**Vertical linear axis for gantry loaders**

**Who needs it, and why**
Builders of gantry loaders need a lifting arm that reaches into machine tools and stacks goods. It runs two shifts and gets crashed now and then. Their own fitters repair it on the gantry.

**Performance**
- Payload 50 kg with gripper; stroke 1,350 mm; 950 mm/s.
- 3 m/s² vertically, and 3 m/s² sideways from the gantry.
- One full stroke up and down every 12 s.
- Returns to a taught height within 0.2 mm.
- At the lowest working height, the tool face gives at most 1 mm under the sideways acceleration.
- Holds its load when power fails. A full-speed overrun at the bottom, motor still driving, does no damage.
- Motor supply 220 V, 1 kW.

**Fit**
- Saddle: flat face, M10 threads in two rows 248 mm apart, at 128, 238 and 348 mm from the arm's centre line, plus one midway at 348 mm. Pins of 8 mm lie in the rows at 183 and 293 mm. The saddle ends 108 mm from the centre line.
- Gripper: eight M10 at the corners and mid-sides of a 158 mm square; 8 mm pins 60 and 50 mm either side of centre.
- Raised tool face at most 150 mm below the saddle face.
- Headroom above the saddle 2.4 m; plan 550 x 360 mm; mass 140 kg at most.
- One 6 mm air hose and one 6 mm signal cable to the gripper.
- The front and one flank face the aisle: no housing joint screws in view, no heads standing proud of the housing.

**Surroundings and service**
- Dry hall, no chips or coolant on the axis.
- Motor and worn guide parts are changed on the gantry, with the arm mechanically secured.

**Making**
- 200 a year, middle price.
- Made by a plate and machine shop whose mills can't reach inside a closed box.

## Design

**What the gantry asks of the arm**

The payload pulls down with 50 × (9.81 + 3) = 640 N and sideways with 150 N. I estimate the moving arm at 62 kg: tube 30, rails with their seats 16, rack with its seat 9, ends and small parts 7. Arm and payload weigh 112 × 9.81 = 1,099 N at rest and ask 112 × 12.81 = 1,435 N when accelerating upward.

The worst sideways case is the arm fully lowered: 150 N, taken at the tool face 1.72 m below the guides' middle, plus 186 N at 0.81 m gives about 410 N m. That moment sizes the guides and the housing.

**An arm that leaves the machine**

A fixed column with a travelling carriage would keep more than 1.35 m of steel hanging in the machine's working space. A telescopic arm saves headroom, but adds a second set of guides and a second drive stage. The brief allows 2.4 m of headroom, so a single ram slides through a short carriage. Rails and rack travel with the ram; motor, reducer and guide blocks stay on the saddle.

From stop to stop the ram moves 1,508 mm, which leaves room to brake beyond the stroke. The blocks span 271 mm, so the rails need 1,779 mm; they are 1,800 mm long. The tube is 1,835 mm.

**A tube stiff enough at 1.5 m**

The ram is a 110 x 110 x 5 mm S235 tube, with I = (110⁴ − 100⁴)/12 = 3.87 million mm⁴. At the lowest working height the tool face hangs 1,510 mm below the lowest block. The payload bends the tube 150 × 1,510³ / (3 × 206,000 × 3.87 million) = 0.22 mm, and the ram's own inertia adds about 0.09 mm. An 80 mm tube with the same wall would give 0.59 mm from the payload alone, leaving little for guides and housing.

A drawn tube isn't flat enough for rails, and a 5 mm wall is thin for their threads. Flat bars 15 mm thick are therefore stitch-welded on. After stress relief and straightening they are milled to 10 mm under the rails and 8 mm under the rack, each with a reference shoulder. A milled plug closes the lower end and its face is the datum for these cuts. A laser-cut cap closes the top.

**Two rails, five blocks**

Size 20 rails lie on two adjacent faces, with three blocks in front and two at the side. Each rail guides in two directions, so two are enough.

The rack stands 75 mm off the ram's axis, so lifting adds 1,435 × 0.075 = 108 N m. Shared by height over five blocks, the lowest takes 518,000 × 121 / 28,560 = 2.2 kN. With direct side load and tooth thrust I allow 3 kN per block in normal running.

The front blocks lie against one flank of a milled groove. The side blocks share a nominal 3 mm spacer, ground to the gap that is measured, so the second rail doesn't fight the first.

**Torque from 1 kW**

The bought helical rack and pinion are module 2. The 20-tooth pinion has a pitch radius of 21.2 mm and lifts 133.3 mm per turn. Through a 10:1 planetary reducer, holding takes 1,099 × 0.0212 / 10 = 2.3 N m and steady lifting 2.6 N m at 90% efficiency. The motor gives 3.2 N m continuously. At 5:1, holding alone would take 4.7 N m.

Rated force is 3.2 × 10 × 0.9 / 0.0212 = 1,357 N, and three times that at peak. At the pinion, normal acceleration gives 1.54 kN radially and 0.51 kN axially, against the reducer's 2 kN rating.

The price of 10:1 is speed: 950 mm/s asks 4,275 rpm from a motor rated at 3,000 and limited to 6,000. Lifting then takes 1,099 × 0.95 / 0.9 = 1,160 W for about 1.1 s.

The reducer sits on a faced plate that rests on a ledge of the rear wall. Slots and screw clearance let it move 1.5 mm each way. A jack screw draws the pinion into mesh and four M8 clamp it. A foam pinion greases the rack.

**A box milled while it lies open**

A welded box would put its seats where the mills can't reach. A solid block of the housing's size weighs about 104 kg before cutting. So the housing is four S235 plates, laser-cut and milled at their seats, then dowelled and screwed together. Of each pair of dowels one stands in a hole and the other in a slot, so their spacing can't bind. The side walls run on as gussets, because the foot's bolts start 128 mm behind the ram's axis.

The far wall is screwed straight through. The near wall faces the aisle, so 28 mm square bars in its inner corners join it from inside. With the drive at peak, a top block carries about 1.3 kN sideways, and a corner takes one and a half of those, 2.0 kN. Each bar has only two M6 into the near wall; at about 8.3 kN they hold 2 × 8.3 × 0.15 = 2.5 kN by friction.

**Stopping and holding**

The motor's spring brake gives 5 N m, 2.1 times the gravity torque. Three switches read two flags for home and both limits. Below the lower limit, two hydraulic dampers meet the cap, then polyurethane pads carry it.

In a full-speed overrun, motion brings 51 J and the weight 1,099 N × 47 mm = 52 J. With the spinning rotor and a motor still pushing at rated torque, I estimate 190 J against the dampers' 200 J. At peak torque the motor alone would bring 4,072 N × 47 mm = 191 J, and the dampers would be overloaded. That overrun brings 190 + (4,072 − 1,357) × 0.047 = 318 J, so the drive's downward torque is limited to half its rated value, which leaves 190 − 1,357 / 2 × 0.047 = 158 J. Lowering needs none, as the weight does it. The upper limit switch still stops the ram short of its buffers: with about 23 J in the rotor it takes (51 + 23) / (1,099 + 678) = 0.042 m, and 10 mm for the switch's delay, of the 62 mm there.

For service an M16 screw passes the far wall into one of 15 holes in the ram, 100 mm apart.

**Air and signals to a moving tool**

Hose and cable rise in a bent channel, follow an energy chain, enter the cap through a grommet and run down inside the ram to the neck. All leads from the control cabinet end at a connector plate on the far gusset, with sockets that can't be swapped. Brackets, channel, flags and connector plate are 3 mm sheet, laser-cut and bent where needed, which suits 200 a year without special tools.

**Assembly and service**

The box is built on the near wall, then screwed to the foot and closed by the top frame. The ram is lowered through it without its tool flange. Each block then slides onto a rail's tapered lower end and up through a bay in the foot; worn blocks come out the same way, clear of the saddle. Flange, drive, switches and chain follow. Grease nipples are on the far side and the rear.

**Check against the brief**

The downward torque limit and the brake's pulses are settings in the control cabinet, not in the model yet; the axis isn't released until both are set and tested.

- Payload and acceleration: the reducer's output bearings meet them by calculation; its torque capacity, the guide blocks' life and the motor's torque above rated speed are to be tested.
- Stroke: met, 1,350 mm.
- Speed at 1 kW, 220 V: to be tested, since full-speed lifting briefly exceeds rated power, reaching 1,435 × 0.95 / 0.9 = 1,515 W as acceleration ends. It stays open until the buyer says whether the supply bears that; if not, the speed is missed unless a counterbalance carries 1,435 − 1,000 × 0.9 / 0.95 = 488 N of the weight.
- 12 s cycle: to be tested; steady torque of 2.3 to 2.6 N m lies below 3.2.
- Two shifts: not shown. In 16 hours the blocks run 4,800 × 2.7 m = 13 km; their life must be worked out from their load rating.
- Return within 0.2 mm: to be tested. The weight keeps one tooth flank loaded, as downward acceleration stays below gravity.
- 1 mm sideways: to be tested; the tube takes about 0.3 mm.
- Holding without power: met by calculation, 2.1 times.
- Bottom overrun: to be tested; with the downward torque limited to half its rated value, 158 J meet dampers rated for 200 J. Without that setting it is missed, at up to 318 J.
- Other crashes: not shown; what blow at the tool the ram and guides survive has to be worked out.
- Saddle and gripper patterns: met; foot holes in rows 248 mm apart at 128, 238 and 348 mm, one midway at 348 mm, pins at 183 and 293 mm; flange holes on a 158 mm square, pins at 60 and 50 mm.
- Raised tool face: met, 108 mm below the saddle, with 150 mm allowed.
- Headroom: met, 2.16 of 2.4 m even at the upper buffers.
- Plan: met, 479 x 327 mm within 550 x 360.
- Mass: met by estimate, 125 of 140 kg.
- Hose and cable: met, one of each, 6 mm.
- Aisle sides: met for the walls, where only sunk block screws show. The saddle's M10 heads stand on the foot beside the near wall; whether they may is still to be asked of the buyer.
- Dry hall: met with bare rails and block wipers; chips would need covers.
- Service on the gantry: met for motor and guide blocks; to be tried for worn rails, one at a time. Foot, walls and frame hide 13 + 281 + 12 = 306 mm of a rail, so pinning the ram at two heights 400 mm apart bares every screw. With flange and blocks off, the rail is then drawn down through the foot: it reaches 55 + 10 + 15.5 = 80.5 mm from the ram's axis, and the foot's bay 95 mm.
- Making: no seat is milled inside a closed box. Price: not costed.

Weak spots remain. The chain stands free above its channel and sways in hard sideways moves; this must be tested at 3 m/s², and the channel made taller if the chain strikes anything. The dampers absorb only 200 / 1,099 = 0.18 m of fall, their own stroke included, so the ram must be slung before a dead motor's brake is lifted. Since a sling can be forgotten, each press of the release button lifts the brake for only 0.1 s, so that it catches the ram again. An unslung ram falls up to 9.81 × 0.1² / 2 = 0.049 m and reaches 0.98 m/s, or 54 J. The brake holds 5 × 10 / 0.0212 = 2,358 N at the rack and stops it in a further 54 / (2,358 − 1,099) = 0.043 m. The pulse's length has to be tested, as the brake takes time to close. The upper end has plain buffers only; whether they take 51 + 23 = 74 J and the motor's push must be worked out before release, or dampers fitted there.

design.py (build123d, millimetres) builds the pieces and their assembly, and ends with product, the parts list, where each made piece names the folder of its shop programs. Part 1 of 3:

FILE: design.py
"""Vertical rack and pinion Z axis, open type: a square ram that slides through a box carriage."""

import math
from functools import cache

from build123d import *


# ---- Metric fasteners: coarse pitch, clearance hole, ISO 4762 head, its key and its counterbore
PITCH = {4: 0.7, 5: 0.8, 6: 1, 8: 1.25, 16: 2}
CLEAR = {4: 4.5, 5: 5.5, 6: 6.6, 8: 9, 10: 11}
HEAD = {4: 7, 5: 8.5, 6: 10, 8: 13}
KEY = {4: 3, 5: 4, 6: 5, 8: 6}
COUNTERBORE = {4: 8, 5: 9.5, 6: 11, 8: 15}
SUNK_HEAD = 2.24  # ISO 10642 head, in screw diameters
DRILL_POINT = 118
LEAD_IN = 0.5
EDGE_BREAK = 0.3  # on the cut edges that a hand meets, before they are painted
DOWEL_GRIP = 0.02  # the hole that holds a dowel is reamed so much under
FINE = 1  # pitch of the fine threads on switches, sockets and foam axle

# ---- Ratings
STROKE, SPEED, ACCELERATION, PAYLOAD = 1350, 950, 3000, 50  # mm, mm/s, mm/s2, kg
STROKE_FROM = 90  # above the parked ram; the limit switch stops it from full speed in 39 mm, 10 ms of delay included, 6 mm short of the dampers
MOTOR_TORQUE, OVERLOAD, EFFICIENCY = 3.2, 3, 0.9

# ---- Tool flange
FLANGE, FLANGE_T, FLANGE_R, FLANGE_BOLTS = 188, 14, 14, 158
TOOL_DOWEL, TOOL_DOWELS, TOOL_DOWEL_DEEP = 8, [(60, 0), (-50, 0)], 8  # H7, uneven so that a tool goes on one way only
PILOT, PILOT_H, PILOT_PLAY = 62, 4, 0.04
FLANGE_SCREWS, FLANGE_SEAT, FLANGE_THREAD = 60, 8.5, 17  # four M8 from below
CLOCK_PIN, CLOCK_PIN_AT, CLOCK_PIN_DEEP = 6, (-34, 17), 9

# ---- Ram
RAM, RAM_R, RAM_L = 110, 7, 1835
RAM_WALL = 5
NECK_H = 17
NECK, NECK_R = 84, 8
PLUG_T, PLUG_PLAY, PLUG_R = 15, 0.6, 4
COLLAR, COLLAR_T = 103, 3  # the plug's stop on the tube's end
PLUG_BORE, NECK_PORT_Y = 55, 17  # the tool's air union and socket stand in the neck's rear side, above the flange
LOCK, LOCK_L, LOCK_HOLE, LOCK_PITCH, LOCK_HOLES = 16, 70, 18, 100, 15  # for service, a screw through the far wall pins the ram
LOCK_AT, LOCK_PARKED = (-30, 45), (-72, 145)  # its two threads in that wall
RAM_Z = FLANGE_T + NECK_H
CAP_X, CAP_Y, CAP_T, CAP_R = 136, 200, 12, 6
CAP_HOLE, CAP_HOLE_R = 60, 5
CAP_Z = RAM_Z + RAM_L
CAP_TOP = CAP_Z + CAP_T
PAD_L, PAD_W, PAD_T = 100, 18, 8
PAD_SCREWS, PAD_BACK, PAD_THREAD = 76, 3, 6.5
PAD_Y = (CAP_Y - PAD_W) / 2
GROMMET_T, GROMMET_SQUEEZE, GROMMET_GRIP, GROMMET_SLIT = 8, 1.2, 0.6, 0.4

# ---- Guides: size 20 profile rail (EGR20R) and low square blocks (EGH20CA)
RAIL_W, RAIL_H, RAIL_L, RAIL_Z = 20, 15.5, 1800, 45
RAIL_PITCH, RAIL_END, RAIL_HOLES, RAIL_HOLE, RAIL_SEAT = 60, 12, 30, 6, 8.5
RAIL_WAIST = (4, 6.5, 9.5, 12, 2.5)  # heights at which the ball groove turns, and its depth
RAIL_LEAD_IN = 4  # its lower end is tapered, for the blocks to go on
RAIL_STRIP_W, RACK_STRIP_W, STRIP_T, SHOULDER = 28, 20, 15, 4  # flat bars under rails and rack, and their reference edge
RAIL_BED, RACK_BED, SHOULDER_H = 10, 8, 13  # what milling leaves of the bar
BLOCK_W, BLOCK_H, BLOCK_L, BLOCK_BODY, BLOCK_GAP = 42, 28, 69, 48, 6
BLOCK_THREAD, BLOCK_PLAY, BLOCK_PORT, BLOCK_PORT_PITCH = 7, 0.04, 21.5, 0.75
BLOCK_BOLTS, BLOCK_LOW, BLOCK_PITCH = 32, 39, 101
BLOCK_SEAT = 5.2  # depth of the counterbores in the walls
SPACER_W, SPACER_L, SPACER_R, SPACER_PLAY = 48, 160, 7, 0.4  # one strip under both side blocks
BLOCK_TOP = RAM / 2 + RAIL_BED + BLOCK_H
RAIL_XS = [RAIL_END + k * RAIL_PITCH for k in range(RAIL_HOLES)]
FRONT_BLOCKS = [BLOCK_LOW + k * BLOCK_PITCH for k in range(3)]
SIDE_BLOCKS = FRONT_BLOCKS[1:]

# ---- Helical rack (right hand) and pinion (left hand), module 2, 19 deg 31' 42"
MODULE, PRESSURE, TEETH, LEAD = 2, 20, 20, 400 / 3
TOOTH_PITCH = LEAD / TEETH
HELIX = math.degrees(math.acos(math.pi * MODULE / TOOTH_PITCH))
PITCH_R = LEAD / (2 * math.pi)
RACK_BACKLASH, PINION_BACKLASH = 0.04, 0.1
RACK, RACK_TEETH, RACK_Z = 24, 252, 163
RACK_BACK, RACK_L = RACK - MODULE, RACK_TEETH * TOOTH_PITCH
RACK_CHAMFER, RACK_CORNER = 1, 2
RACK_SCREW_PITCH, RACK_SCREWS, RACK_HOLE_IN, RACK_SEAT = 125, 14, 8, 7
RACK_DOWEL, RACK_DOWEL_END = 6, 60
RACK_XS = [RACK_L / 2 + (k - (RACK_SCREWS - 1) / 2) * RACK_SCREW_PITCH for k in range(RACK_SCREWS)]
RACK_DOWEL_XS = [RACK_DOWEL_END, RACK_L - RACK_DOWEL_END]
RACK_X = RAM / 2 + RACK_BED + RACK / 2
PINION_W, PINION_L, PINION_HUB, PINION_BORE = 26, 39, 36, 22
KEY_W, KEY_L, KEY_DEEP, KEYWAY_TOP = 6, 28, 3.5, 13.8  # DIN 6885 A 6 x 6
RETAINER_D, RETAINER_T, RETAINER_PILOT, RETAINER_PLAY = 30, 4, 2, 0.2
FOAM_TEETH, FOAM_DROP, FOAM_EASE, FOAM_HUB = 18, 55, 0.3, 22
FOAM_Y = PITCH_R * (1 - FOAM_TEETH / TEETH) - FOAM_EASE
AXLE_D, AXLE_PLAY, AXLE_HEAD, AXLE_HEAD_T, AXLE_FLATS = 14, 0.08, 20, 4, 17
AXLE_THREAD, AXLE_RELIEF, AXLE_RELIEF_W, AXLE_WAY, AXLE_CROSS = 10, 8.4, 2, 3, 2

# ---- Carriage: plates that are milled while they lie open, then dowelled and screwed from the far side, from inside and from below
# Heights on its walls count from their lower edges.
FOOT_Z, FOOT_T, FOOT_W, FOOT_R = 1548, 14, 272, 8
FRONT, BACK, TAIL, BOX_W = -105, 101, 374, 230
WALL_H, FRAME_T, FRAME_HOLE = 281, 12, 170
CROSS_T, REAR_T, SIDE_T, GUSSET_T = 15, 12, 20, 12  # front and rear wall, the latter under the drive, and the side walls
LAND, LAND_W = 1, 20  # milled wherever a plate stands on another
DECK = FOOT_Z + FOOT_T - LAND
TOP = DECK + WALL_H + FRAME_T
SIDE_IN = BOX_W / 2 - SIDE_T
SIDE_OUT, CROSS_W = SIDE_IN + GUSSET_T, 2 * (SIDE_IN + LAND)
FRONT_T, SPACER_T = -FRONT - BLOCK_TOP, SIDE_IN + LAND - BLOCK_TOP
GROOVE_PLAY = 2  # beside the front blocks, opposite their reference edge
FRONT_LINE, REAR_LINE, SIDE_LINE = FRONT + 7, BACK - REAR_T / 2, SIDE_IN + GUSSET_T / 2  # of the screws and dowels in the walls' edges
FRONT_SCREW_ZS, REAR_SCREW_ZS, EDGE_THREAD = (90, 190, 272), (40, 112, 256), 13  # M6, through the far wall into these walls' edges
# No screw passes the near wall's face: a square bar in each of its two corners joins it to the cross wall from inside
BAR_W, BAR_L, BAR_Z, BAR_PLAY, BAR_SEAT_R = 28, 140, 200, 0.6, 7  # it lies in a seat as deep as the lands, with its middle at that height
BAR_LINE, BAR_SIDE_ZS, BAR_CROSS_ZS = 19, (-36, 36), (-54, -18, 18, 54)  # M6 for near wall and cross wall, from the corner and from the bar's middle
BAR_THREAD = 8.5  # blind, in the near and front wall
REAR_SEAT, REAR_BAR_THREAD, BAR_PIPE_HOLE = 6.5, 10, 9  # the rear bar is screwed from behind, and a grease pipe passes through it
WALL_DOWEL, WALL_DOWEL_L, WALL_DOWEL_OUT, WALL_DOWEL_ZS, BASE_DOWEL_XS = 6, 16, 6, (64, 228), (-40, 165)
DOWEL_FLOAT, DOWEL_PLAY = 1, 0.02  # of two dowels, one stands in a reamed hole and one in a slot along their line, free by so much each way
SIDE_SCREW_XS, CROSS_SCREW_Y, FOOT_SEAT, FOOT_THREAD = (-70, 60, 130, 200, 363), 75, 6.5, 15  # M6, through the foot
FRAME_SCREW_XS, FRAME_SCREW_YS, FRAME_SEAT, FRAME_THREAD = (-30, 40), (-50, 70), 5.2, 11  # M5, into far and rear wall
SLOPE_FROM, TOE = 109, 66
WINDOW = [(216, 17), (352, 17), (352, 57), (279, 117), (216, 117)]
CORNER_R = 5
RECESS_W, RECESS_Z, RECESS_DEEP, SLOT_H = 54, 64, 10, 16
RAISED_Z = 10  # above it the side walls keep their full thickness as far as the box reaches
FOOT_BOLT_X, FOOT_BOLT_PITCH, FOOT_ROWS, FOOT_DOWEL = 128, 110, 248, 8
FOOT_BOLTS = [(FOOT_BOLT_X + k * FOOT_BOLT_PITCH, s * FOOT_ROWS / 2) for k in range(3) for s in (-1, 1)]
FOOT_BOLTS += [(FOOT_BOLTS[-1][0], 0)]
FOOT_DOWELS = [(FOOT_BOLT_X + k * FOOT_BOLT_PITCH, s * FOOT_ROWS / 2) for k in (0.5, 1.5) for s in (-1, 1)]
# The foot's opening follows the ram, with bays for the rack and the flags, and two that the blocks pass through
FOOT_HOLE = [(-62, -62), (-24, -62), (-24, -95), (24, -95), (24, -62), (62, -62), (62, 12), (89, 12), (89, 62), (44, 62),
             (44, 82), (-14, 82), (-14, 62), (-62, 62), (-62, 24), (-95, 24), (-95, -24), (-62, -24)]
BUFFER_D, BUFFER_H, BUFFER_STUD, BUFFERS = 30, 30, 12, [(78, -42), (-42, 78)]
DAMPERS, DAMPER_LUG, DAMPER_LUG_Y, RACK_BAY = [(-42, -76), (42, 76)], 36, 59, (70, 12)
DAMPER_D, DAMPER_PITCH, DAMPER_L, DAMPER_STROKE, DAMPER_SPARE = 25, 1.5, 100, 50, 3  # the pads land before the rod is right in
DAMPER_ROD, DAMPER_GUIDE, DAMPER_BORE, DAMPER_PISTON = 8, 20, 18, 8

# ---- Drive; its sizes count from the pinion's axis, x toward the rack and z toward the motor
AXIS_H = 207
AXIS_Z = DECK + AXIS_H
PLATE_W, PLATE_UP, PLATE_DOWN, PLATE_T, PLATE_R = 160, 50, 78, 12, 6
PLATE_SCREWS, PLATE_SHIFT, PLATE_SEAT = (128, 72), 1, 6.5  # with its screws slack, 2.5 mm of tooth stay in mesh
GEAR_WINDOW = (-2, -26, 60, 110, 20)  # centre, size and corner of the rear wall's opening
JACK_L, JACK_THREAD = 40, 16  # M6, through the far gusset into the plate's edge
FRAME, FRAME_CORNER, FRAME_FLANGE = 90, 3, 10
SPIGOT, SPIGOT_PLAY, BOLT_CIRCLE = 80, 0.04, 100  # reducer output and motor flange
BOLT_SQUARE = BOLT_CIRCLE / math.sqrt(2)
REDUCER_D, REDUCER_BODY, REDUCER_FLARE, REDUCER_L = 80, 95, 14, 125
CLAMP_Z, CLAMP_Y, ACCESS = 111, 14, 10
ACCESS_SQUEEZE = 0.6
REDUCER_SPIGOT, SHAFT_COLLAR, SHAFT_L, SHAFT_PLAY = 10, 12, 36, 0.02
SUN, PLANET, RING, GEAR_MODULE, GEAR_Z, GEAR_W = 12, 48, 108, 0.6, 53, 18
RATIO = 1 + RING / SUN
PLANET_AT = GEAR_MODULE * (SUN + PLANET) / 2
MOTOR_L, MOTOR_NOTCH = 120, 15
STATOR_D, ROTOR_D, STACK_Z, STACK_L = 84, 52, 20, 46
MOTOR_SHAFT, MOTOR_SHAFT_L, MOTOR_SPIGOT = 19, 40, 3
POWER_AT, ENCODER_AT, OUTLET_X, OUTLET_Y = 23, 92, 58, -30  # the motor's angled sockets
POWER_PLUG, ENCODER_PLUG = (23, 28, 52), (12, 16, 42)  # thread, body, length

# ---- Energy chain and its brackets
LINK_PITCH, LINKS, LINK_W, LINK_H, LINK_BAR = 33, 62, 52, 16, 8
LINK_INSIDE, LINK_BAR_T, LINK_PIN, LINK_PLAY, LINK_BEND = 45, 2, 6, 0.2, 40
CHAIN_FIXED, CHAIN_MOVING = (172.5, 1941), (67.5, 1961)  # y and z of the first and last pivot
END_L, END_FORK, END_NOTCH, END_T, END_SCREW, END_SCREWS = 53, 32, 22, 3, 45, 36
SHEET, BEND_R = 3, 3
CHANNEL_W, CHANNEL_Z, CHANNEL_H, CHANNEL_HOLE = 76, 1745, 197, (21, 79, 9)
CHANNEL_D = CHAIN_FIXED[0] + LINK_H / 2 + SHEET - BOX_W / 2
EAR_W, EAR_H, EAR_SCREWS = 132, 70, (112, 44)
CLIP_D, CLIP_W, CLIP_T, CLIP_REACH, CLIP_Z = 9, 10, 2, 10, 12  # two clips hold cable and hose at the channel's lower end
BRACKET_W, BRACKET_H = 68, 62
BRACKET_Y = CHAIN_MOVING[0] + LINK_H / 2
BRACKET_FOOT, BRACKET_SCREWS = CAP_Y / 2 - BRACKET_Y, 40

# ---- Switches and flags
SWITCHES = [(0, 144), (0, 104), (30, 64)]  # home, lower limit, upper limit
SWITCH_D, SWITCH_L, SWITCH_GAP, SWITCH_SHIFT = 12, 60, 2, 5
SWITCH_PLUG_D, SWITCH_PLUG_AT, SWITCH_PLUG_REACH = 15, 5, 22  # angled plug: its body, and where its lead leaves
HOLDER_W, HOLDER_H, HOLDER_SCREWS, HOLDER_R = 56, 28, 38, 3
FLAG_W, FLAG_L, FLAG_RISE, FLAG_SPAN, FLAG_HOLES = 16, 100, 20, 144, (-64, 64)
LIMIT_BEYOND = 2  # a flag's edge reaches its limit switch so far past the stroke's end, and covers it up to the stop
FLAGS = [(SWITCHES[1][0], DECK + SWITCHES[1][1] - (STROKE_FROM - LIMIT_BEYOND) + FLAG_L / 2),
         (SWITCHES[2][0], DECK + SWITCHES[2][1] - (STROKE_FROM + STROKE + LIMIT_BEYOND) - FLAG_L / 2)]

# ---- Connector plate on the outside of the far gusset, cables and grease pipes
PANEL_FROM, PANEL_TO, PANEL_LOW, PANEL_HIGH, PANEL_CORNER, PANEL_FLANGE = 160, 370, 10, 165, (127, 103), 48
PANEL_HOLES = [(195, 25), (195, 150), (363, 35)]
PORT_Y = RAM / 2 + FLAG_RISE + SWITCH_GAP + SWITCH_L + SWITCH_PLUG_AT  # the sockets in its flange stand in line with the switches' leads
SWITCH_PORT, AIR_PORT, TOOL_PORT = 90, 120, 150
POWER_PORT, ENCODER_PORT = [(BACK + PLATE_T + REDUCER_L + z, 40) for z in (POWER_AT, ENCODER_AT)]  # over the gusset's window
SOCKET_D, POWER_SOCKET_D, SOCKET_PLAY, SOCKET_THREAD, SOCKET_BACK, SOCKET_NOSE = 12, 20, 0.5, 14, 20, 14
EARTH_AT, EARTH_LUG_L, EARTH_LUG_T, EARTH_BARREL, EARTH_LEAD = (232, 76), 16, 0.8, 4.5, 3
POWER_CABLE, SIGNAL_CABLE, SWITCH_CABLE = 11, 6, 4
CABLE_X, GROMMET_Y = 19, 10
FITTING_THREAD, ELBOW, ELBOW_H, ELBOW_REACH, PIPE_L, PIPE_HEAD, GREASE_WAY = 5, 8, 6, 16, 100, 8, 2
GREASE_LINE = RAM / 2 + RAIL_BED + BLOCK_PORT
GREASE_ZS = [z + (1 if z == BLOCK_LOW else -1) * (BLOCK_L / 2 + ELBOW_H) for z in FRONT_BLOCKS]  # the lowest block has its port upward

UP = (Align.CENTER, Align.CENTER, Align.MIN)
DOWN = (Align.CENTER, Align.CENTER, Align.MAX)
ABOVE = (Align.CENTER, Align.MIN)
ALONG = (Align.MIN, Align.CENTER, Align.MIN)


# ---------------------------------------------------------------- shared sketches and features

def outline(points, radius=0, plane=Plane.XY):
    """A polygon, with its corners rounded if a radius is given."""
    with BuildSketch(plane) as sketch:
        Polygon(*points, align=None)
        if radius:
            fillet(sketch.vertices(), radius)
    return sketch.sketch


def steps(*rows):
    """Half the section of a stepped round body, from rows of (diameter, from, to)."""
    rim = [(d / 2, z) for d, *ends in rows for z in ends]
    return outline([(0, rim[0][1]), *rim, (0, rim[-1][1])], plane=Plane.XZ)


def corners(width, height, x=0, y=0):
    """The four points of a rectangular hole pattern."""
    return [(x + i * width / 2, y + j * height / 2) for i, j in ((-1, -1), (1, -1), (1, 1), (-1, 1))]


def point_length(d):
    return d / 2 / math.tan(math.radians(DRILL_POINT / 2))


@cache
def blind_hole(d, depth, core, drilled):
    """The room of a reamed or tapped blind hole, over its deeper drilled one."""
    with BuildPart() as room:
        revolve(outline([(0, 0), (0, -drilled - point_length(core)), (core / 2, -drilled), (core / 2, -depth), (d / 2, -depth), (d / 2, 0)], plane=Plane.XZ), Axis.Z)
    return room.part


def tapped(size, depth):
    return blind_hole(size, depth, size - PITCH[size], depth + 3 * PITCH[size])


def reamed(d, depth, beyond=1):
    return blind_hole(d, depth, round(d) - 0.2, depth + beyond)


def bent(points, thickness, plane):
    """The section of a bent sheet along its middle line, with an inside radius of one thickness."""
    with BuildSketch(plane) as section:
        with BuildLine():
            FilletPolyline(*points, radius=1.5 * thickness)
            offset(amount=thickness / 2, side=Side.BOTH, kind=Kind.INTERSECTION)
        make_face()
        for end, before in ((points[0], points[1]), (points[-1], points[-2])):
            way = (Vector(end) - Vector(before)).normalized()
            with Locations(Vector(end) + way * thickness / 2):
                Rectangle(thickness, thickness, mode=Mode.SUBTRACT)
    return section.sketch


def helical_teeth(teeth, width, backlash):
    """A left-hand involute wheel from z = 0 up, with a tooth on +x at half its width."""
    pitch_r, slant = teeth * TOOTH_PITCH / (2 * math.pi), math.radians(HELIX)
    pressure = math.atan(math.tan(math.radians(PRESSURE)) / math.cos(slant))
    base_r, root_r, tip_r = pitch_r * math.cos(pressure), pitch_r - 1.25 * MODULE, pitch_r + MODULE
    twist = width * math.tan(slant) / pitch_r

    def involute(angle):
        return math.tan(angle) - angle

    def flank(r, tooth, side):
        half = (TOOTH_PITCH / 2 - backlash) / (2 * pitch_r) + involute(pressure) - involute(math.acos(min(base_r / r, 1)))
        angle = twist / 2 + 2 * math.pi * tooth / teeth + side * half
        return r * math.cos(angle), r * math.sin(angle)

    radii = [base_r + (tip_r - base_r) * (k / 5) ** 2 for k in range(6)]
    with BuildSketch() as section:
        with BuildLine():
            for tooth in range(teeth):
                for side in (-1, 1):
                    Line(flank(root_r, tooth, side), flank(base_r, tooth, side))
                    Spline(*[flank(r, tooth, side) for r in radii])
                RadiusArc(flank(tip_r, tooth, -1), flank(tip_r, tooth, 1), -tip_r)
                RadiusArc(flank(root_r, tooth, 1), flank(root_r, tooth + 1, -1), -root_r)
        make_face()
    return Solid.extrude_linear_with_rotation(section.face(), (0, 0, 0), (0, 0, width), -math.degrees(twist))


# ---------------------------------------------------------------- the ram

def on_ram(turn, z=0, out=0):
    """A face of the ram: x up along it, z out of it. turn: 0 rear, 90 far, 180 front, 270 near."""
    return Rot(0, 0, turn) * Plane((RAM / 2 + out, 0, z), x_dir=(0, 0, 1), z_dir=(1, 0, 0)).location


RAIL_FACES = (180, 270)
RACK_HOLE_Y = RACK_HOLE_IN - RACK_BACK
RAIL_TAPS = [on_ram(turn, RAIL_Z - RAM_Z + x) for turn in RAIL_FACES for x in RAIL_XS]
RACK_TAPS, RACK_PINS = [[on_ram(0, RACK_Z - RAM_Z + x) * Pos(0, RACK_HOLE_Y - PITCH_R) for x in xs] for xs in (RACK_XS, RACK_DOWEL_XS)]
FLAG_TAPS = [on_ram(90, z - RAM_Z + hole) * Pos(0, x) for x, z in FLAGS for hole in FLAG_HOLES]
LOCK_PLACES = [on_ram(90, DECK + LOCK_AT[1] - RAM_Z - k * LOCK_PITCH) * Pos(0, LOCK_AT[0]) for k in range(LOCK_HOLES)]


def make_ram_tube():
    """The holes under the strips are those of the strips, run on through the wall."""
    with BuildPart() as tube:
        with BuildSketch():
            RectangleRounded(RAM, RAM, RAM_R)
            RectangleRounded(RAM - 2 * RAM_WALL, RAM - 2 * RAM_WALL, RAM_R - RAM_WALL, mode=Mode.SUBTRACT)
        extrude(amount=RAM_L)
        for d, places in ((5, RAIL_TAPS), (6, RACK_TAPS), (RACK_DOWEL - DOWEL_GRIP, RACK_PINS), (4, FLAG_TAPS)):
            with Locations(*places):
                Hole(d / 2, 2 * RAM_WALL)
        with Locations(*LOCK_PLACES):
            CounterSinkHole(LOCK_HOLE / 2, LOCK_HOLE / 2 + LEAD_IN, 2 * RAM_WALL, 90)
    return tube.part


def strip_section(width, edge, bed):
    """Flat bar with a seat milled down to bed, and a shoulder whose face stands at y = edge."""
    back, front = edge - SHOULDER, edge - SHOULDER + width
    return outline([(back, 0), (front, 0), (front, bed), (edge, bed), (edge, SHOULDER_H), (back, SHOULDER_H)], plane=Plane.YZ)


def make_rail_strip():
    with BuildPart() as strip:
        extrude(strip_section(RAIL_STRIP_W, -RAIL_W / 2, RAIL_BED), RAIL_L)
        with Locations(*[(x, 0, RAIL_BED) for x in RAIL_XS]):
            Hole(5 / 2)
    return strip.part


def make_rack_strip():
    with BuildPart() as strip:
        extrude(strip_section(RACK_STRIP_W, -RACK_BACK, RACK_BED), RACK_L)
        with Locations(*[(x, RACK_HOLE_Y, RACK_BED) for x in RACK_XS]):
            Hole(6 / 2)
        with Locations(*[(x, RACK_HOLE_Y, RACK_BED) for x in RACK_DOWEL_XS]):
            Hole((RACK_DOWEL - DOWEL_GRIP) / 2)
    return strip.part


def make_rack():
    """Bought hardened and ground, in one length. Pitch line on the x axis, teeth toward +y."""
    slant, half = math.radians(HELIX), RACK / 2
    flank = math.tan(math.radians(PRESSURE)) / math.cos(slant)
    gap = [(side * (TOOTH_PITCH / 4 + RACK_BACKLASH / 2 + y * flank), y)
           for side, y in ((-1, -1.25 * MODULE), (1, -1.25 * MODULE), (1, 1.1 * MODULE), (-1, 1.1 * MODULE))]
    with BuildPart() as rack:
        with Locations((0, MODULE - half, -half)):
            Box(RACK_L, RACK, RACK, align=ALONG)
        chamfer(rack.edges().filter_by(Axis.X).sort_by_distance((0, -RACK, -RACK))[0], RACK_CORNER)
        chamfer([e for e in rack.edges().filter_by(Axis.X) if e.center().Z > 0 or e.center().Y > 0], RACK_CHAMFER)
        with Locations(*[(x, RACK_HOLE_Y, half) for x in RACK_XS]):
            CounterBoreHole(CLEAR[6] / 2, COUNTERBORE[6] / 2, RACK_SEAT)
        with Locations(*[(x, RACK_HOLE_Y, half) for x in RACK_DOWEL_XS]):
            Hole(RACK_DOWEL / 2)
        with BuildSketch(Plane.XY.offset(-half)):
            with Locations(*[(k * TOOTH_PITCH + half * math.tan(slant), 0) for k in range(-1, RACK_TEETH + 2)]):
                Polygon(*gap, align=None)
        extrude(amount=RACK / math.cos(slant), dir=(-math.sin(slant), 0, math.cos(slant)), mode=Mode.SUBTRACT)
    return rack.part


PLUG = RAM - 2 * RAM_WALL - PLUG_PLAY
NECK_PORTS = [Location((COLLAR / 2, s * NECK_PORT_Y, NECK_H / 2), (0, 90, 0)) for s in (-1, 1)]


def neck_outline():
    """At the rear it reaches out to the collar's edge, to carry the ports."""
    return outline([(-NECK / 2, -NECK / 2), (COLLAR / 2, -NECK / 2), (COLLAR / 2, NECK / 2), (-NECK / 2, NECK / 2)], NECK_R)


def make_ram_plug():
    """Welded into the tube's lower end. z = 0 is the face of the neck, which the flange bears on."""
    with BuildPart() as plug:
        extrude(neck_outline(), NECK_H)
        with BuildSketch(Plane.XY.offset(NECK_H)):
            RectangleRounded(COLLAR, COLLAR, PLUG_R)
        extrude(amount=-COLLAR_T)
        with BuildSketch(Plane.XY.offset(NECK_H)):
            RectangleRounded(PLUG, PLUG, PLUG_R)
        extrude(amount=PLUG_T)
        chamfer(plug.faces().sort_by(Axis.Z)[-1].edges(), LEAD_IN)
        Cylinder((PILOT - PILOT_PLAY) / 2, PILOT_H, align=DOWN)
        chamfer(plug.edges().sort_by(Axis.Z)[0], LEAD_IN)
        Hole(PLUG_BORE / 2)
        with Locations(*NECK_PORTS):
            Hole(SOCKET_D / 2, COLLAR / 2)
        with Locations(*[Location((x, y, 0), (180, 0, 0)) for x, y in corners(FLANGE_SCREWS, FLANGE_SCREWS)]):
            add(tapped(8, FLANGE_THREAD), mode=Mode.SUBTRACT)
        with Locations(Location((*CLOCK_PIN_AT, 0), (180, 0, 0))):
            add(reamed(CLOCK_PIN - DOWEL_GRIP, CLOCK_PIN_DEEP), mode=Mode.SUBTRACT)
    return plug.part


FLANGE_HOLES = [(i * FLANGE_BOLTS / 2, j * FLANGE_BOLTS / 2) for i, j in ((-1, -1), (0, -1), (1, -1), (1, 0), (1, 1), (0, 1), (-1, 1), (-1, 0))]


def make_tool_flange():
    with BuildPart() as flange:
        with BuildSketch():
            RectangleRounded(FLANGE, FLANGE, FLANGE_R)
            Circle(PILOT / 2, mode=Mode.SUBTRACT)
        extrude(amount=FLANGE_T)
        chamfer(flange.edges().filter_by(GeomType.CIRCLE).group_by(SortBy.RADIUS)[-1].sort_by(Axis.Z)[0], LEAD_IN)
        with Locations(*FLANGE_HOLES):
            Hole(CLEAR[10] / 2)
        with Locations(CLOCK_PIN_AT):
            Hole(CLOCK_PIN / 2)
        with Locations(Rot(180, 0, 0)):
            with Locations(*corners(FLANGE_SCREWS, FLANGE_SCREWS)):
                CounterBoreHole(CLEAR[8] / 2, COUNTERBORE[8] / 2, FLANGE_SEAT)
            with Locations(*TOOL_DOWELS):
                add(reamed(TOOL_DOWEL, TOOL_DOWEL_DEEP), mode=Mode.SUBTRACT)
    return flange.part


PAD_HOLES = corners(PAD_SCREWS, 2 * PAD_Y)
BRACKET_HOLES = [(s * BRACKET_SCREWS / 2, PAD_Y) for s in (-1, 1)]


def make_cap():
    with BuildPart() as cap:
        with BuildSketch():
            RectangleRounded(CAP_X, CAP_Y, CAP_R)
            RectangleRounded(CAP_HOLE, CAP_HOLE, CAP_HOLE_R, mode=Mode.SUBTRACT)
        extrude(amount=CAP_T)
        with Locations(*BRACKET_HOLES):
            Hole(5 / 2)
        with Locations(*[Location((x, y, 0), (180, 0, 0)) for x, y in PAD_HOLES]):
            add(tapped(4, PAD_THREAD), mode=Mode.SUBTRACT)
    return cap.part


GROMMET_HOLES = [(s * CABLE_X, GROMMET_Y) for s in (-1, 1)]


def make_grommet():
    """Slit to its edge, so that it goes on over cable and hose."""
    with BuildPart() as grommet:
        with BuildSketch():
            RectangleRounded(CAP_HOLE + GROMMET_SQUEEZE, CAP_HOLE + GROMMET_SQUEEZE, CAP_HOLE_R + GROMMET_SQUEEZE / 2)
            with Locations(*GROMMET_HOLES):
                Circle((SIGNAL_CABLE - GROMMET_GRIP) / 2, mode=Mode.SUBTRACT)
            with Locations(*[(x + math.copysign(CAP_HOLE / 2, x), y) for x, y in GROMMET_HOLES]):
                Rectangle(CAP_HOLE, GROMMET_SLIT, mode=Mode.SUBTRACT)
        extrude(amount=GROMMET_T)
    return grommet.part


def make_flag():
    """A hat of sheet, screwed down at both ends; the switches read its top."""
    low, high, leg, end = SHEET / 2, FLAG_RISE - SHEET / 2, (FLAG_L - SHEET) / 2, FLAG_SPAN / 2
    with BuildPart() as flag:
        extrude(bent([(end, low), (leg, low), (leg, high), (-leg, high), (-leg, low), (-end, low)], SHEET, Plane.XZ), FLAG_W / 2, both=True)
        with Locations(*[(x, 0) for x in FLAG_HOLES]):
            Hole(CLEAR[4] / 2)
    return flag.part


# ---------------------------------------------------------------- the carriage

FOOT_RIM = [(FRONT, -FOOT_W / 2), (TAIL, -FOOT_W / 2), (TAIL, FOOT_W / 2), (FRONT, FOOT_W / 2)]
FOOT_SCREWS = [(x, s * y) for xs, y in ((SIDE_SCREW_XS, SIDE_LINE), ((FRONT_LINE, REAR_LINE), CROSS_SCREW_Y)) for x in xs for s in (-1, 1)]
BASE_DOWEL_HOLE, BASE_DOWEL_SLOT = [(x, -SIDE_LINE) for x in BASE_DOWEL_XS]
DOWEL_IN, DOWEL_ROOM, DOWEL_BEYOND = WALL_DOWEL_L - WALL_DOWEL_OUT + 1, WALL_DOWEL_OUT + 1, 0.5


def dowel_slots(places, turn=0, z=0):
    with BuildSketch(Plane.XY.offset(z)) as slots:
        with Locations(*places):
            SlotCenterToCenter(2 * DOWEL_FLOAT, WALL_DOWEL + DOWEL_PLAY, rotation=turn)
    return slots.sketch


def make_foot():
    """Its underside is faced, and the lands for the walls are cut while it lies on that face."""
    with BuildPart() as foot:
        extrude(outline(FOOT_RIM, FOOT_R), FOOT_T)
        extrude(outline(FOOT_HOLE, CORNER_R), FOOT_T, mode=Mode.SUBTRACT)
        with BuildSketch(Plane.XY.offset(FOOT_T)):
            with GridLocations(0, 2 * SIDE_LINE, 1, 2):
                Rectangle(2 * TAIL, LAND_W)
            with Locations((FRONT_LINE, 0), (REAR_LINE, 0)):
                Rectangle(LAND_W, 2 * SIDE_LINE)
        extrude(amount=-LAND, mode=Mode.SUBTRACT)
        extrude(dowel_slots([BASE_DOWEL_SLOT], z=FOOT_T - LAND), -DOWEL_ROOM, mode=Mode.SUBTRACT)
        for d, places in ((CLEAR[10], FOOT_BOLTS), (FOOT_DOWEL, FOOT_DOWELS), (WALL_DOWEL, [BASE_DOWEL_HOLE]), (8, BUFFERS), (6, [EARTH_AT])):
            with Locations(*places):
                Hole(d / 2)
        with Locations(*[Location((x, y, 0), (180, 0, 0)) for x, y in FOOT_SCREWS]):
            CounterBoreHole(CLEAR[6] / 2, COUNTERBORE[6] / 2, FOOT_SEAT)
    return foot.part


FRONT_HOLES = [p for z in FRONT_BLOCKS for p in corners(BLOCK_BOLTS, BLOCK_BOLTS, 0, z)]
SIDE_HOLES = [p for z in SIDE_BLOCKS for p in corners(BLOCK_BOLTS, BLOCK_BOLTS, 0, z)]
CROSS_RIM = corners(CROSS_W, WALL_H, 0, WALL_H / 2)
FRONT_MIDDLE, REAR_MIDDLE = FRONT_LINE - FRONT, REAR_LINE - BACK + REAR_T
CROSS_BAR_HOLES = [(BAR_LINE - CROSS_W / 2, BAR_Z + z) for z in BAR_CROSS_ZS]


def side_edges(heights, middle):
    """Places on both upright edges of a cross wall, looking out."""
    return [Location((s * CROSS_W / 2, y, middle), (0, s * 90, 0)) for s in (-1, 1) for y in heights]


def lower_edge(xs, middle):
    return [Location((x, 0, middle), (90, 0, 0)) for x in xs]


def upper_edge(xs, middle):
    return [Location((x, WALL_H, middle), (-90, 0, 0)) for x in xs]


def far_edge(heights, middle):
    return [place for place in side_edges(heights, middle) if place.position.X > 0]


def cross_wall(screw_zs, middle):
    """What front and rear wall share; the holes in their edges lie at z = middle."""
    with BuildPart() as wall:
        extrude(outline(CROSS_RIM), CROSS_T)
        with Locations(*far_edge(screw_zs, middle)):
            add(tapped(6, EDGE_THREAD), mode=Mode.SUBTRACT)
        with Locations(*side_edges(WALL_DOWEL_ZS, middle)):
            add(reamed(WALL_DOWEL - DOWEL_GRIP, DOWEL_IN, DOWEL_BEYOND), mode=Mode.SUBTRACT)
        with Locations(*lower_edge((-CROSS_SCREW_Y, CROSS_SCREW_Y), middle)):
            add(tapped(6, FOOT_THREAD), mode=Mode.SUBTRACT)
    return wall.part


def make_front_wall():
    """z = 0 is the outer face. The three blocks lie in one groove, against its flank at +x."""
    with BuildPart() as wall:
        add(cross_wall(FRONT_SCREW_ZS, FRONT_MIDDLE))
        with Locations((BLOCK_W / 2, 0, FRONT_T)):
            Box(BLOCK_W + GROOVE_PLAY, WALL_H, CROSS_T, align=(Align.MAX, Align.MIN, Align.MIN), mode=Mode.SUBTRACT)
        with Locations(*[Location((x, y, 0), (180, 0, 0)) for x, y in FRONT_HOLES]):
            CounterBoreHole(CLEAR[5] / 2, COUNTERBORE[5] / 2, BLOCK_SEAT)
        with Locations(*[(x, y, CROSS_T) for x, y in CROSS_BAR_HOLES]):
            add(tapped(6, BAR_THREAD), mode=Mode.SUBTRACT)
    return wall.part


PLATE_HOLES = corners(*PLATE_SCREWS, 0, AXIS_H)
REAR_PIPES, FAR_PIPES = [(-GREASE_LINE, z) for z in GREASE_ZS[1:]], [(-GREASE_LINE, z) for z in GREASE_ZS]
LEDGE_Z = AXIS_H - PLATE_DOWN


def make_rear_wall():
    """z = 0 is the inner face. The drive plate's seat is milled down to a ledge, which the plate rests on."""
    with BuildPart() as wall:
        add(cross_wall(REAR_SCREW_ZS, REAR_MIDDLE))
        with Locations((0, LEDGE_Z, REAR_T)):
            Box(CROSS_W, WALL_H, CROSS_T, align=(Align.CENTER, Align.MIN, Align.MIN), mode=Mode.SUBTRACT)
        with BuildSketch():
            with Locations((GEAR_WINDOW[0], AXIS_H + GEAR_WINDOW[1])):
                RectangleRounded(*GEAR_WINDOW[2:])
        extrude(amount=CROSS_T, mode=Mode.SUBTRACT)
        for d, places in ((8, PLATE_HOLES), (CLEAR[6], REAR_PIPES)):
            with Locations(*places):
                Hole(d / 2)
        with Locations(*[(x, y, REAR_T) for x, y in CROSS_BAR_HOLES]):
            CounterBoreHole(CLEAR[6] / 2, COUNTERBORE[6] / 2, REAR_SEAT)
        with Locations(*upper_edge(FRAME_SCREW_YS, REAR_MIDDLE)):
            add(tapped(5, FRAME_THREAD), mode=Mode.SUBTRACT)
    return wall.part


SIDE_RIM = [(FRONT, 0), (TAIL, 0), (TAIL, TOE), (SLOPE_FROM, WALL_H), (FRONT, WALL_H)]
RAISED_RIM = [(FRONT, RAISED_Z), (BACK, RAISED_Z), (BACK, WALL_H), (FRONT, WALL_H)]
WALL_SCREWS = [(x, z) for x, zs in ((FRONT_LINE, FRONT_SCREW_ZS), (REAR_LINE, REAR_SCREW_ZS)) for z in zs]
BAR_CORNERS = [(FRONT + CROSS_T, 1), (BACK - REAR_T, -1)]  # each cross wall's inner face, and the way into the box from it
SIDE_BAR_HOLES = [(x + way * BAR_LINE, BAR_Z + z) for x, way in BAR_CORNERS for z in BAR_SIDE_ZS]
WALL_DOWEL_HOLES, WALL_DOWEL_SLOTS = [[(x, z) for x in (FRONT_LINE, REAR_LINE)] for z in WALL_DOWEL_ZS]
SPACER_Z = sum(SIDE_BLOCKS) / 2


def on_lands(points, out):
    """Places on a side wall's lands, looking into the box."""
    return [Location((x, y, out * LAND), (90 + 90 * out, 0, 0)) for x, y in points]


def side_wall(out):
    """What both side walls share: gusset, window and lands. z = 0 is the inner face, and out the sign of z toward the outer one."""
    with BuildPart() as wall:
        extrude(outline(SIDE_RIM), out * GUSSET_T)
        extrude(outline(RAISED_RIM), out * SIDE_T)
        extrude(outline(WINDOW, CORNER_R), out * GUSSET_T, mode=Mode.SUBTRACT)
        with Locations((FRONT_LINE, WALL_H / 2), (REAR_LINE, WALL_H / 2)):
            Box(LAND_W, WALL_H, 2 * LAND, mode=Mode.SUBTRACT)
        with Locations(*on_lands(WALL_DOWEL_HOLES, out)):
            add(reamed(WALL_DOWEL, DOWEL_ROOM, DOWEL_BEYOND), mode=Mode.SUBTRACT)
        extrude(dowel_slots(WALL_DOWEL_SLOTS, 90, out * LAND), out * DOWEL_ROOM, mode=Mode.SUBTRACT)
        with Locations(*lower_edge(SIDE_SCREW_XS, out * GUSSET_T / 2)):
            add(tapped(6, FOOT_THREAD), mode=Mode.SUBTRACT)
    return wall.part


def spacer_outline(play=0):
    with BuildSketch() as sketch:
        with Locations((0, SPACER_Z)):
            RectangleRounded(SPACER_W + play, SPACER_L + play, SPACER_R + play / 2)
    return sketch.sketch


def bar_seats():
    """Each runs out in a land, and has its round corners beyond the bar."""
    with BuildSketch() as seats:
        with Locations(*[(x + way * BAR_W / 2, BAR_Z) for x, way in BAR_CORNERS]):
            RectangleRounded(BAR_W + 2 * BAR_SEAT_R, BAR_L + BAR_PLAY, BAR_SEAT_R)
    return seats.sketch


def sight_slot():
    with BuildSketch() as slot:
        with Locations((0, RECESS_Z)):
            RectangleRounded(RECESS_W, SLOT_H, CORNER_R / 2, align=ABOVE)
    return slot.sketch


def make_near_wall():
    """The side blocks' screws lie in its recess. The slot shows the rail, so that its grease film can be checked."""
    with BuildPart() as wall:
        add(side_wall(1))
        extrude(sight_slot(), SIDE_T, mode=Mode.SUBTRACT)
        with Locations((0, RECESS_Z + SLOT_H / 2, SIDE_T)):
            Box(RECESS_W, WALL_H, RECESS_DEEP, align=(Align.CENTER, Align.MIN, Align.MAX), mode=Mode.SUBTRACT)
        extrude(spacer_outline(SPACER_PLAY), LAND, mode=Mode.SUBTRACT)
        extrude(bar_seats(), LAND, mode=Mode.SUBTRACT)
        with Locations(*[(x, y, SIDE_T - RECESS_DEEP) for x, y in SIDE_HOLES]):
            CounterBoreHole(CLEAR[5] / 2, COUNTERBORE[5] / 2, BLOCK_SEAT)
        with Locations(*on_lands(SIDE_BAR_HOLES, 1)):
            add(tapped(6, BAR_THREAD), mode=Mode.SUBTRACT)
        with Locations(*lower_edge(BASE_DOWEL_XS, GUSSET_T / 2)):
            add(reamed(WALL_DOWEL - DOWEL_GRIP, DOWEL_IN, DOWEL_BEYOND), mode=Mode.SUBTRACT)
    return wall.part


HOLDER_HOLES = [(x + s * HOLDER_SCREWS / 2, y) for x, y in SWITCHES for s in (-1, 1)]
EAR_HOLES = corners(*EAR_SCREWS, 0, CHANNEL_Z - DECK + EAR_H / 2)
JACK_AT = (BACK + PLATE_T / 2, AXIS_H)
FAR_TAPS = ((4, HOLDER_HOLES), (5, PANEL_HOLES), (6, EAR_HOLES), (LOCK, (LOCK_AT, LOCK_PARKED)))


def switch_slots():
    with BuildSketch() as slots:
        with Locations(*SWITCHES):
            SlotCenterToCenter(2 * SWITCH_SHIFT, SWITCH_D + 4, rotation=90)
    return slots.sketch


def make_far_wall():
    with BuildPart() as wall:
        add(side_wall(-1))
        extrude(switch_slots(), -SIDE_T, mode=Mode.SUBTRACT)
        for d, places in (*FAR_TAPS, (CLEAR[6], (*WALL_SCREWS, *FAR_PIPES, JACK_AT))):
            with Locations(*places):
                Hole(d / 2)
        with Locations(*upper_edge(FRAME_SCREW_XS, -SIDE_T / 2)):
            add(tapped(5, FRAME_THREAD), mode=Mode.SUBTRACT)
    return wall.part


BAR_SIDE_PLACES = [Location((BAR_LINE, 0, z), (90, 0, 0)) for z in BAR_SIDE_ZS]
BAR_CROSS_PLACES = [Location((0, BAR_LINE, z), (0, -90, 0)) for z in BAR_CROSS_ZS]
BAR_PIPE_PLACE = Location((0, CROSS_W / 2 - GREASE_LINE, 0), (0, -90, 0))


def corner_bar():
    """What both corner bars share. The z axis is the box's corner: x = 0 lies on the cross wall and y = 0 on the near wall."""
    with BuildPart() as bar:
        Box(BAR_W, BAR_W, BAR_L, align=(Align.MIN, Align.MIN, Align.CENTER))
        with Locations(*BAR_SIDE_PLACES):
            Hole(CLEAR[6] / 2)
    return bar.part


def make_front_corner_bar():
    with BuildPart() as bar:
        add(corner_bar())
        with Locations(*BAR_CROSS_PLACES):
            Hole(CLEAR[6] / 2)
    return bar.part


def make_rear_corner_bar():
    with BuildPart() as bar:
        add(corner_bar())
        with Locations(*BAR_CROSS_PLACES):
            add(tapped(6, REAR_BAR_THREAD), mode=Mode.SUBTRACT)
        with Locations(BAR_PIPE_PLACE):
            Hole(BAR_PIPE_HOLE / 2)
    return bar.part


FRAME_SCREWS = [(x, SIDE_IN + SIDE_T / 2) for x in FRAME_SCREW_XS] + [(REAR_LINE, y) for y in FRAME_SCREW_YS]


def make_top_frame():
    """It lies on all four walls. Its opening leaves a lug for each damper, and has a bay for the rack."""
    half, rear, (bay_x, bay_y) = FRAME_HOLE / 2, BACK - REAR_T, RACK_BAY
    left, right, far = DAMPERS[0][0] - DAMPER_LUG / 2, DAMPERS[0][0] + DAMPER_LUG / 2, DAMPERS[1][0] - DAMPER_LUG / 2
    opening = [(-half, -half), (left, -half), (left, -DAMPER_LUG_Y), (right, -DAMPER_LUG_Y), (right, -half), (bay_x, -half), (bay_x, bay_y), (rear, bay_y),
               (rear, DAMPER_LUG_Y), (far, DAMPER_LUG_Y), (far, half), (-half, half)]
    with BuildPart() as frame:
        with Locations((FRONT, 0)):
            Box(BACK - FRONT, BOX_W, FRAME_T, align=ALONG)
        extrude(outline(opening, CORNER_R), FRAME_T, mode=Mode.SUBTRACT)
        with Locations(*DAMPERS):
            Hole(DAMPER_D / 2)
        with Locations(*[(x, y, FRAME_T) for x, y in FRAME_SCREWS]):
            CounterBoreHole(CLEAR[5] / 2, COUNTERBORE[5] / 2, FRAME_SEAT)
    return frame.part


def make_fitting_spacer():
    """It lies in a pocket of the near wall, and is ground to what the measured ram and carriage leave over the side blocks."""
    with BuildPart() as spacer:
        extrude(spacer_outline(), SPACER_T)
        with Locations(*SIDE_HOLES):
            Hole(CLEAR[5] / 2)
    return spacer.part

# ---------------------------------------------------------------- the drive

PLATE_RIM = [(-PLATE_W / 2, -PLATE_DOWN), (PLATE_W / 2, -PLATE_DOWN), (PLATE_W / 2, PLATE_UP), (-PLATE_W / 2, PLATE_UP)]


def plate_slots():
    with BuildSketch() as slots:
        with Locations(*corners(*PLATE_SCREWS)):
            SlotCenterToCenter(2 * PLATE_SHIFT, CLEAR[8])
    return slots.sketch


def make_drive_plate():
    """Faced on both sides. It slides on the rear wall's ledge in four slots, and the jack screw draws it into mesh."""
    with BuildPart() as plate:
        extrude(outline(PLATE_RIM, PLATE_R), PLATE_T)
        Hole(SPIGOT / 2)
        extrude(plate_slots(), PLATE_T, mode=Mode.SUBTRACT)
        with Locations((FOAM_Y, -FOAM_DROP)):
            Hole(AXLE_THREAD / 2)
        with Locations(*[Location((x, y, 0), (180, 0, 0)) for x, y in corners(BOLT_SQUARE, BOLT_SQUARE)]):
            CounterBoreHole(CLEAR[6] / 2, COUNTERBORE[6] / 2, PLATE_SEAT)
        with Locations(Location((PLATE_W / 2, 0, PLATE_T / 2), (0, 90, 0))):
            add(tapped(6, JACK_THREAD), mode=Mode.SUBTRACT)
    return plate.part


def make_pinion():
    """Bought hardened and ground."""
    with BuildPart() as pinion:
        add(helical_teeth(TEETH, PINION_W, PINION_BACKLASH))
        Cylinder(PINION_HUB / 2, PINION_L, align=UP)
        Hole(PINION_BORE / 2)
        chamfer([e for e in pinion.edges().filter_by(GeomType.CIRCLE) if e.is_closed and e.radius < PINION_BORE / 2 + 1 or e.center().Z > PINION_L - 1], LEAD_IN)
        Box(KEYWAY_TOP, KEY_W, PINION_L, align=ALONG, mode=Mode.SUBTRACT)
    return pinion.part


def make_pinion_retainer():
    with BuildPart() as retainer:
        revolve(steps((PINION_BORE - RETAINER_PLAY, -RETAINER_T - RETAINER_PILOT, -RETAINER_T), (RETAINER_D, -RETAINER_T, 0)), Axis.Z)
        rims = retainer.edges().filter_by(GeomType.CIRCLE).sort_by(Axis.Z)
        chamfer([rims[0], rims[-1]], LEAD_IN)
        CounterSinkHole(CLEAR[8] / 2, SUNK_HEAD * 8 / 2, counter_sink_angle=90)
    return retainer.part


AXLE_L = BACK - RACK_X + RACK / 2 + 0.3  # journal: the wheel and its end play
AXLE_END = PLATE_T
AXLE_PORT = FITTING_THREAD + 2


def make_foam_axle():
    """z = 0 is its shoulder on the drive plate. Grease goes in at the threaded end and out under the foam."""
    with BuildPart() as axle:
        revolve(steps((AXLE_HEAD, -AXLE_L - AXLE_HEAD_T, -AXLE_L), (AXLE_D - AXLE_PLAY, -AXLE_L, 0), (AXLE_RELIEF, 0, AXLE_RELIEF_W),
                      (AXLE_THREAD, AXLE_RELIEF_W, AXLE_END)), Axis.Z)
        chamfer(axle.edges().sort_by(Axis.Z)[-1], 2 * LEAD_IN)
        with BuildSketch(Plane.XY.offset(-AXLE_L)):
            Circle(AXLE_HEAD)
            Rectangle(2 * AXLE_HEAD, AXLE_FLATS, mode=Mode.SUBTRACT)
        extrude(amount=-AXLE_HEAD_T, mode=Mode.SUBTRACT)
        with Locations((0, 0, AXLE_END)):
            add(tapped(6, AXLE_PORT), mode=Mode.SUBTRACT)
            add(blind_hole(AXLE_WAY + 1, 1, AXLE_WAY, AXLE_END + AXLE_L - RACK / 2 + AXLE_CROSS), mode=Mode.SUBTRACT)
        with Locations(Location((0, 0, RACK / 2 - AXLE_L), (0, 90, 0))):
            Hole(AXLE_CROSS / 2)
    return axle.part


# ---------------------------------------------------------------- sheet metal

CHANNEL_END_HOLES = [(s * END_SCREWS / 2, CHAIN_FIXED[1] - END_SCREW - CHANNEL_Z) for s in (-1, 1)]
CLIP_HOLES = [(s * (CABLE_X - CLIP_REACH), CLIP_Z) for s in (-1, 1)]


def make_chain_channel():
    """A hat section along z: its ears lie on y = 0, and above them it is a plain channel."""
    side, web, ear = (CHANNEL_W - SHEET) / 2, CHANNEL_D - SHEET / 2, SHEET / 2
    with BuildPart() as channel:
        extrude(bent([(-EAR_W / 2, ear), (-side, ear), (-side, web), (side, web), (side, ear), (EAR_W / 2, ear)], SHEET, Plane.XY), CHANNEL_H, dir=(0, 0, 1))
        with Locations((0, 0, EAR_H)):
            Box(EAR_W, SHEET + BEND_R, CHANNEL_H, align=(Align.CENTER, Align.MIN, Align.MIN), mode=Mode.SUBTRACT)
        with Locations(Plane.XZ):
            with Locations(*corners(*EAR_SCREWS, 0, EAR_H / 2)):
                Hole(CLEAR[6] / 2)
            with Locations(*CHANNEL_END_HOLES, *CLIP_HOLES):
                Hole(CLEAR[4] / 2)
        with Locations(Plane.YZ):
            with Locations((CHANNEL_D - CHANNEL_HOLE[0], CHANNEL_HOLE[1])):
                Hole(CHANNEL_HOLE[2] / 2)
    return channel.part


def angle_section(height, foot):
    """An upright on y = 0 with its foot toward +y."""
    return bent([(SHEET / 2, height), (SHEET / 2, SHEET / 2), (foot, SHEET / 2)], SHEET, Plane.YZ)


BRACKET_END_HOLES = [(s * END_SCREWS / 2, CHAIN_MOVING[1] - END_SCREW - CAP_TOP) for s in (-1, 1)]


def make_chain_bracket():
    with BuildPart() as bracket:
        extrude(angle_section(BRACKET_H, BRACKET_FOOT), BRACKET_W / 2, both=True)
        with Locations(*[(x, y - BRACKET_Y) for x, y in BRACKET_HOLES]):
            Hole(CLEAR[5] / 2)
        with Locations(Plane.XZ):
            with Locations(*BRACKET_END_HOLES):
                Hole(CLEAR[4] / 2)
    return bracket.part


def on_panel(x, z):
    """A place on the far gusset, in the connector plate's own x (up) and y (rearward)."""
    return z, x - PANEL_FROM


PANEL_OPENINGS = [(SOCKET_D + SOCKET_PLAY, on_panel(*ENCODER_PORT)), (POWER_SOCKET_D + SOCKET_PLAY, on_panel(*POWER_PORT)),
                  *((CLEAR[5], on_panel(*place)) for place in PANEL_HOLES)]
PANEL_SLOPE = [on_panel(PANEL_TO - PANEL_CORNER[0], PANEL_HIGH), on_panel(PANEL_TO, PANEL_HIGH - PANEL_CORNER[1])]
FLANGE_PORTS = [(z, PORT_Y - SIDE_OUT) for z in (SWITCH_PORT, AIR_PORT, TOOL_PORT)]


def make_connector_plate():
    """The motor's sockets stand in its flat; those of switches, air and tool in its flange, with their backs toward their leads."""
    with BuildPart() as plate:
        extrude(angle_section(PANEL_FLANGE, PANEL_TO - PANEL_FROM), PANEL_HIGH, dir=(1, 0, 0))
        split(bisect_by=Plane.YZ.offset(PANEL_LOW))
        extrude(outline([*PANEL_SLOPE, on_panel(PANEL_TO, PANEL_HIGH)]), SHEET, dir=(0, 0, 1), mode=Mode.SUBTRACT)
        for d, place in PANEL_OPENINGS:
            with Locations(place):
                Hole(d / 2)
        with Locations(Plane.XZ):
            with Locations(*FLANGE_PORTS):
                Hole((SOCKET_D + SOCKET_PLAY) / 2)
    return plate.part


def make_switch_bracket():
    with BuildPart() as bracket:
        with BuildSketch():
            RectangleRounded(HOLDER_W, HOLDER_H, HOLDER_R)
            Circle(SWITCH_D / 2, mode=Mode.SUBTRACT)
            with GridLocations(HOLDER_SCREWS, 0, 2, 1):
                SlotCenterToCenter(2 * SWITCH_SHIFT, CLEAR[4], rotation=90, mode=Mode.SUBTRACT)
        extrude(amount=SHEET)
    return bracket.part


# ---------------------------------------------------------------- bought: guides

def rail_section(play=0):
    half, (a, b, c, e, deep) = RAIL_W / 2 + play, RAIL_WAIST
    side = [(half - LEAD_IN, 0), (half, LEAD_IN), (half, a), (half - deep, b), (half - deep, c), (half, e), (half, RAIL_H - 1), (half - 1, RAIL_H + play)]
    return outline(side + [(-y, z) for y, z in reversed(side)], plane=Plane.YZ)


def make_rail():
    with BuildPart() as rail:
        full = Pos(RAIL_LEAD_IN, 0) * rail_section()
        loft([rail_section(-LEAD_IN), full])
        extrude(full, RAIL_L - RAIL_LEAD_IN)
        with Locations(*[(x, 0, RAIL_H) for x in RAIL_XS]):
            CounterBoreHole(RAIL_HOLE / 2, COUNTERBORE[5] / 2, RAIL_SEAT)
    return rail.part


def make_guide_block():
    """Steel body between two ball returns with their wipers; the grease port is at -x."""
    with BuildPart() as block:
        with Locations((0, 0, BLOCK_GAP)):
            Box(BLOCK_BODY, BLOCK_W, BLOCK_H - BLOCK_GAP, align=UP)
            Box(BLOCK_L, BLOCK_W - 1, BLOCK_H - BLOCK_GAP - 1, align=UP)
        extrude(rail_section(BLOCK_PLAY), BLOCK_L, both=True, mode=Mode.SUBTRACT)
        with Locations(*[(x, y, BLOCK_H) for x, y in corners(BLOCK_BOLTS, BLOCK_BOLTS)]):
            Hole(5 / 2, BLOCK_THREAD)
        with Locations(Location((-BLOCK_L / 2, 0, BLOCK_PORT), (0, -90, 0))):
            Hole(6 / 2, FITTING_THREAD + 2)
    return block.part


def make_cap_pad():
    """z = 0 is its soft face."""
    with BuildPart() as pad:
        Box(PAD_L, PAD_W, PAD_T, align=DOWN)
        with Locations(*[(s * PAD_SCREWS / 2, 0, PAD_BACK - PAD_T) for s in (-1, 1)]):
            CounterSinkHole(CLEAR[4] / 2, SUNK_HEAD * 4 / 2, PAD_BACK, 90)
            Cylinder(SUNK_HEAD * 4 / 2 + LEAD_IN, PAD_T, align=UP, mode=Mode.SUBTRACT)
    return pad.part


def make_buffer():
    with BuildPart() as buffer:
        revolve(steps((8, -BUFFER_STUD, 0), (BUFFER_D, 0, BUFFER_H)), Axis.Z)
        fillet(buffer.edges().sort_by(Axis.Z)[-1], 3)
    return buffer.part


DAMPER_LEFT = PAD_T - DAMPER_SPARE  # how far the rod stands out when it is right in


def make_damper_body():
    """Threaded from end to end; z = 0 is the end that the rod leaves."""
    with BuildPart() as body:
        Cylinder(DAMPER_D / 2, DAMPER_L, align=DOWN)
        chamfer(body.edges().filter_by(GeomType.CIRCLE), 2 * LEAD_IN)
        revolve(steps((DAMPER_BORE, -DAMPER_GUIDE - DAMPER_STROKE - DAMPER_PISTON, -DAMPER_GUIDE), (DAMPER_ROD + 2 * SHAFT_PLAY, -DAMPER_GUIDE, 0)),
                Axis.Z, mode=Mode.SUBTRACT)
    return body.part


def make_damper_rod():
    """z = 0 is its tip."""
    length = DAMPER_LEFT + DAMPER_STROKE + DAMPER_GUIDE
    with BuildPart() as rod:
        revolve(steps((DAMPER_BORE - 2 * SHAFT_PLAY, -length - DAMPER_PISTON, -length), (DAMPER_ROD, -length, 0)), Axis.Z)
        chamfer(rod.edges().sort_by(Axis.Z)[-1], LEAD_IN)
    return rod.part


# ---------------------------------------------------------------- bought: reducer and motor

def make_ring(bore, outside, width):
    with BuildPart() as ring:
        Cylinder(outside / 2, width, align=UP)
        Hole(bore / 2)
    return ring.part


def make_bearing(bore, outside, width):
    wall = (outside - bore) / 7
    with BuildPart() as bearing:
        Cylinder(outside / 2, width, align=UP)
        Hole((bore + 2 * SHAFT_PLAY) / 2)
        with BuildSketch(Plane.XY, Plane.XY.offset(width)):
            Circle(outside / 2 - wall)
            Circle(bore / 2 + wall, mode=Mode.SUBTRACT)
        extrude(amount=LEAD_IN, both=True, mode=Mode.SUBTRACT)
    return bearing.part


def make_lip_seal(shaft, outside, width):
    """DIN 3760 A: a cup of rubber whose lip is drawn into the shaft by its preload."""
    lip, rim = shaft / 2 - 0.3, outside / 2
    with BuildPart() as seal:
        revolve(outline([(rim, 0), (rim, width), (rim - 1, width), (rim - 1, 1), (lip + 2, 1), (lip + 2, width - 0.5), (lip, width - 0.5),
                         (lip, width - 2), (lip + 1, width - 2), (lip + 1, 0)], plane=Plane.XZ), Axis.Z)
    return seal.part


def frame_square():
    with BuildSketch() as square:
        Rectangle(FRAME, FRAME)
        chamfer(square.vertices(), FRAME_CORNER)
    return square.sketch


TAPER_W = 16.25  # the output's taper roller bearings, 30205, back to back
TAPER_ZS = (-2, 40 - TAPER_W)
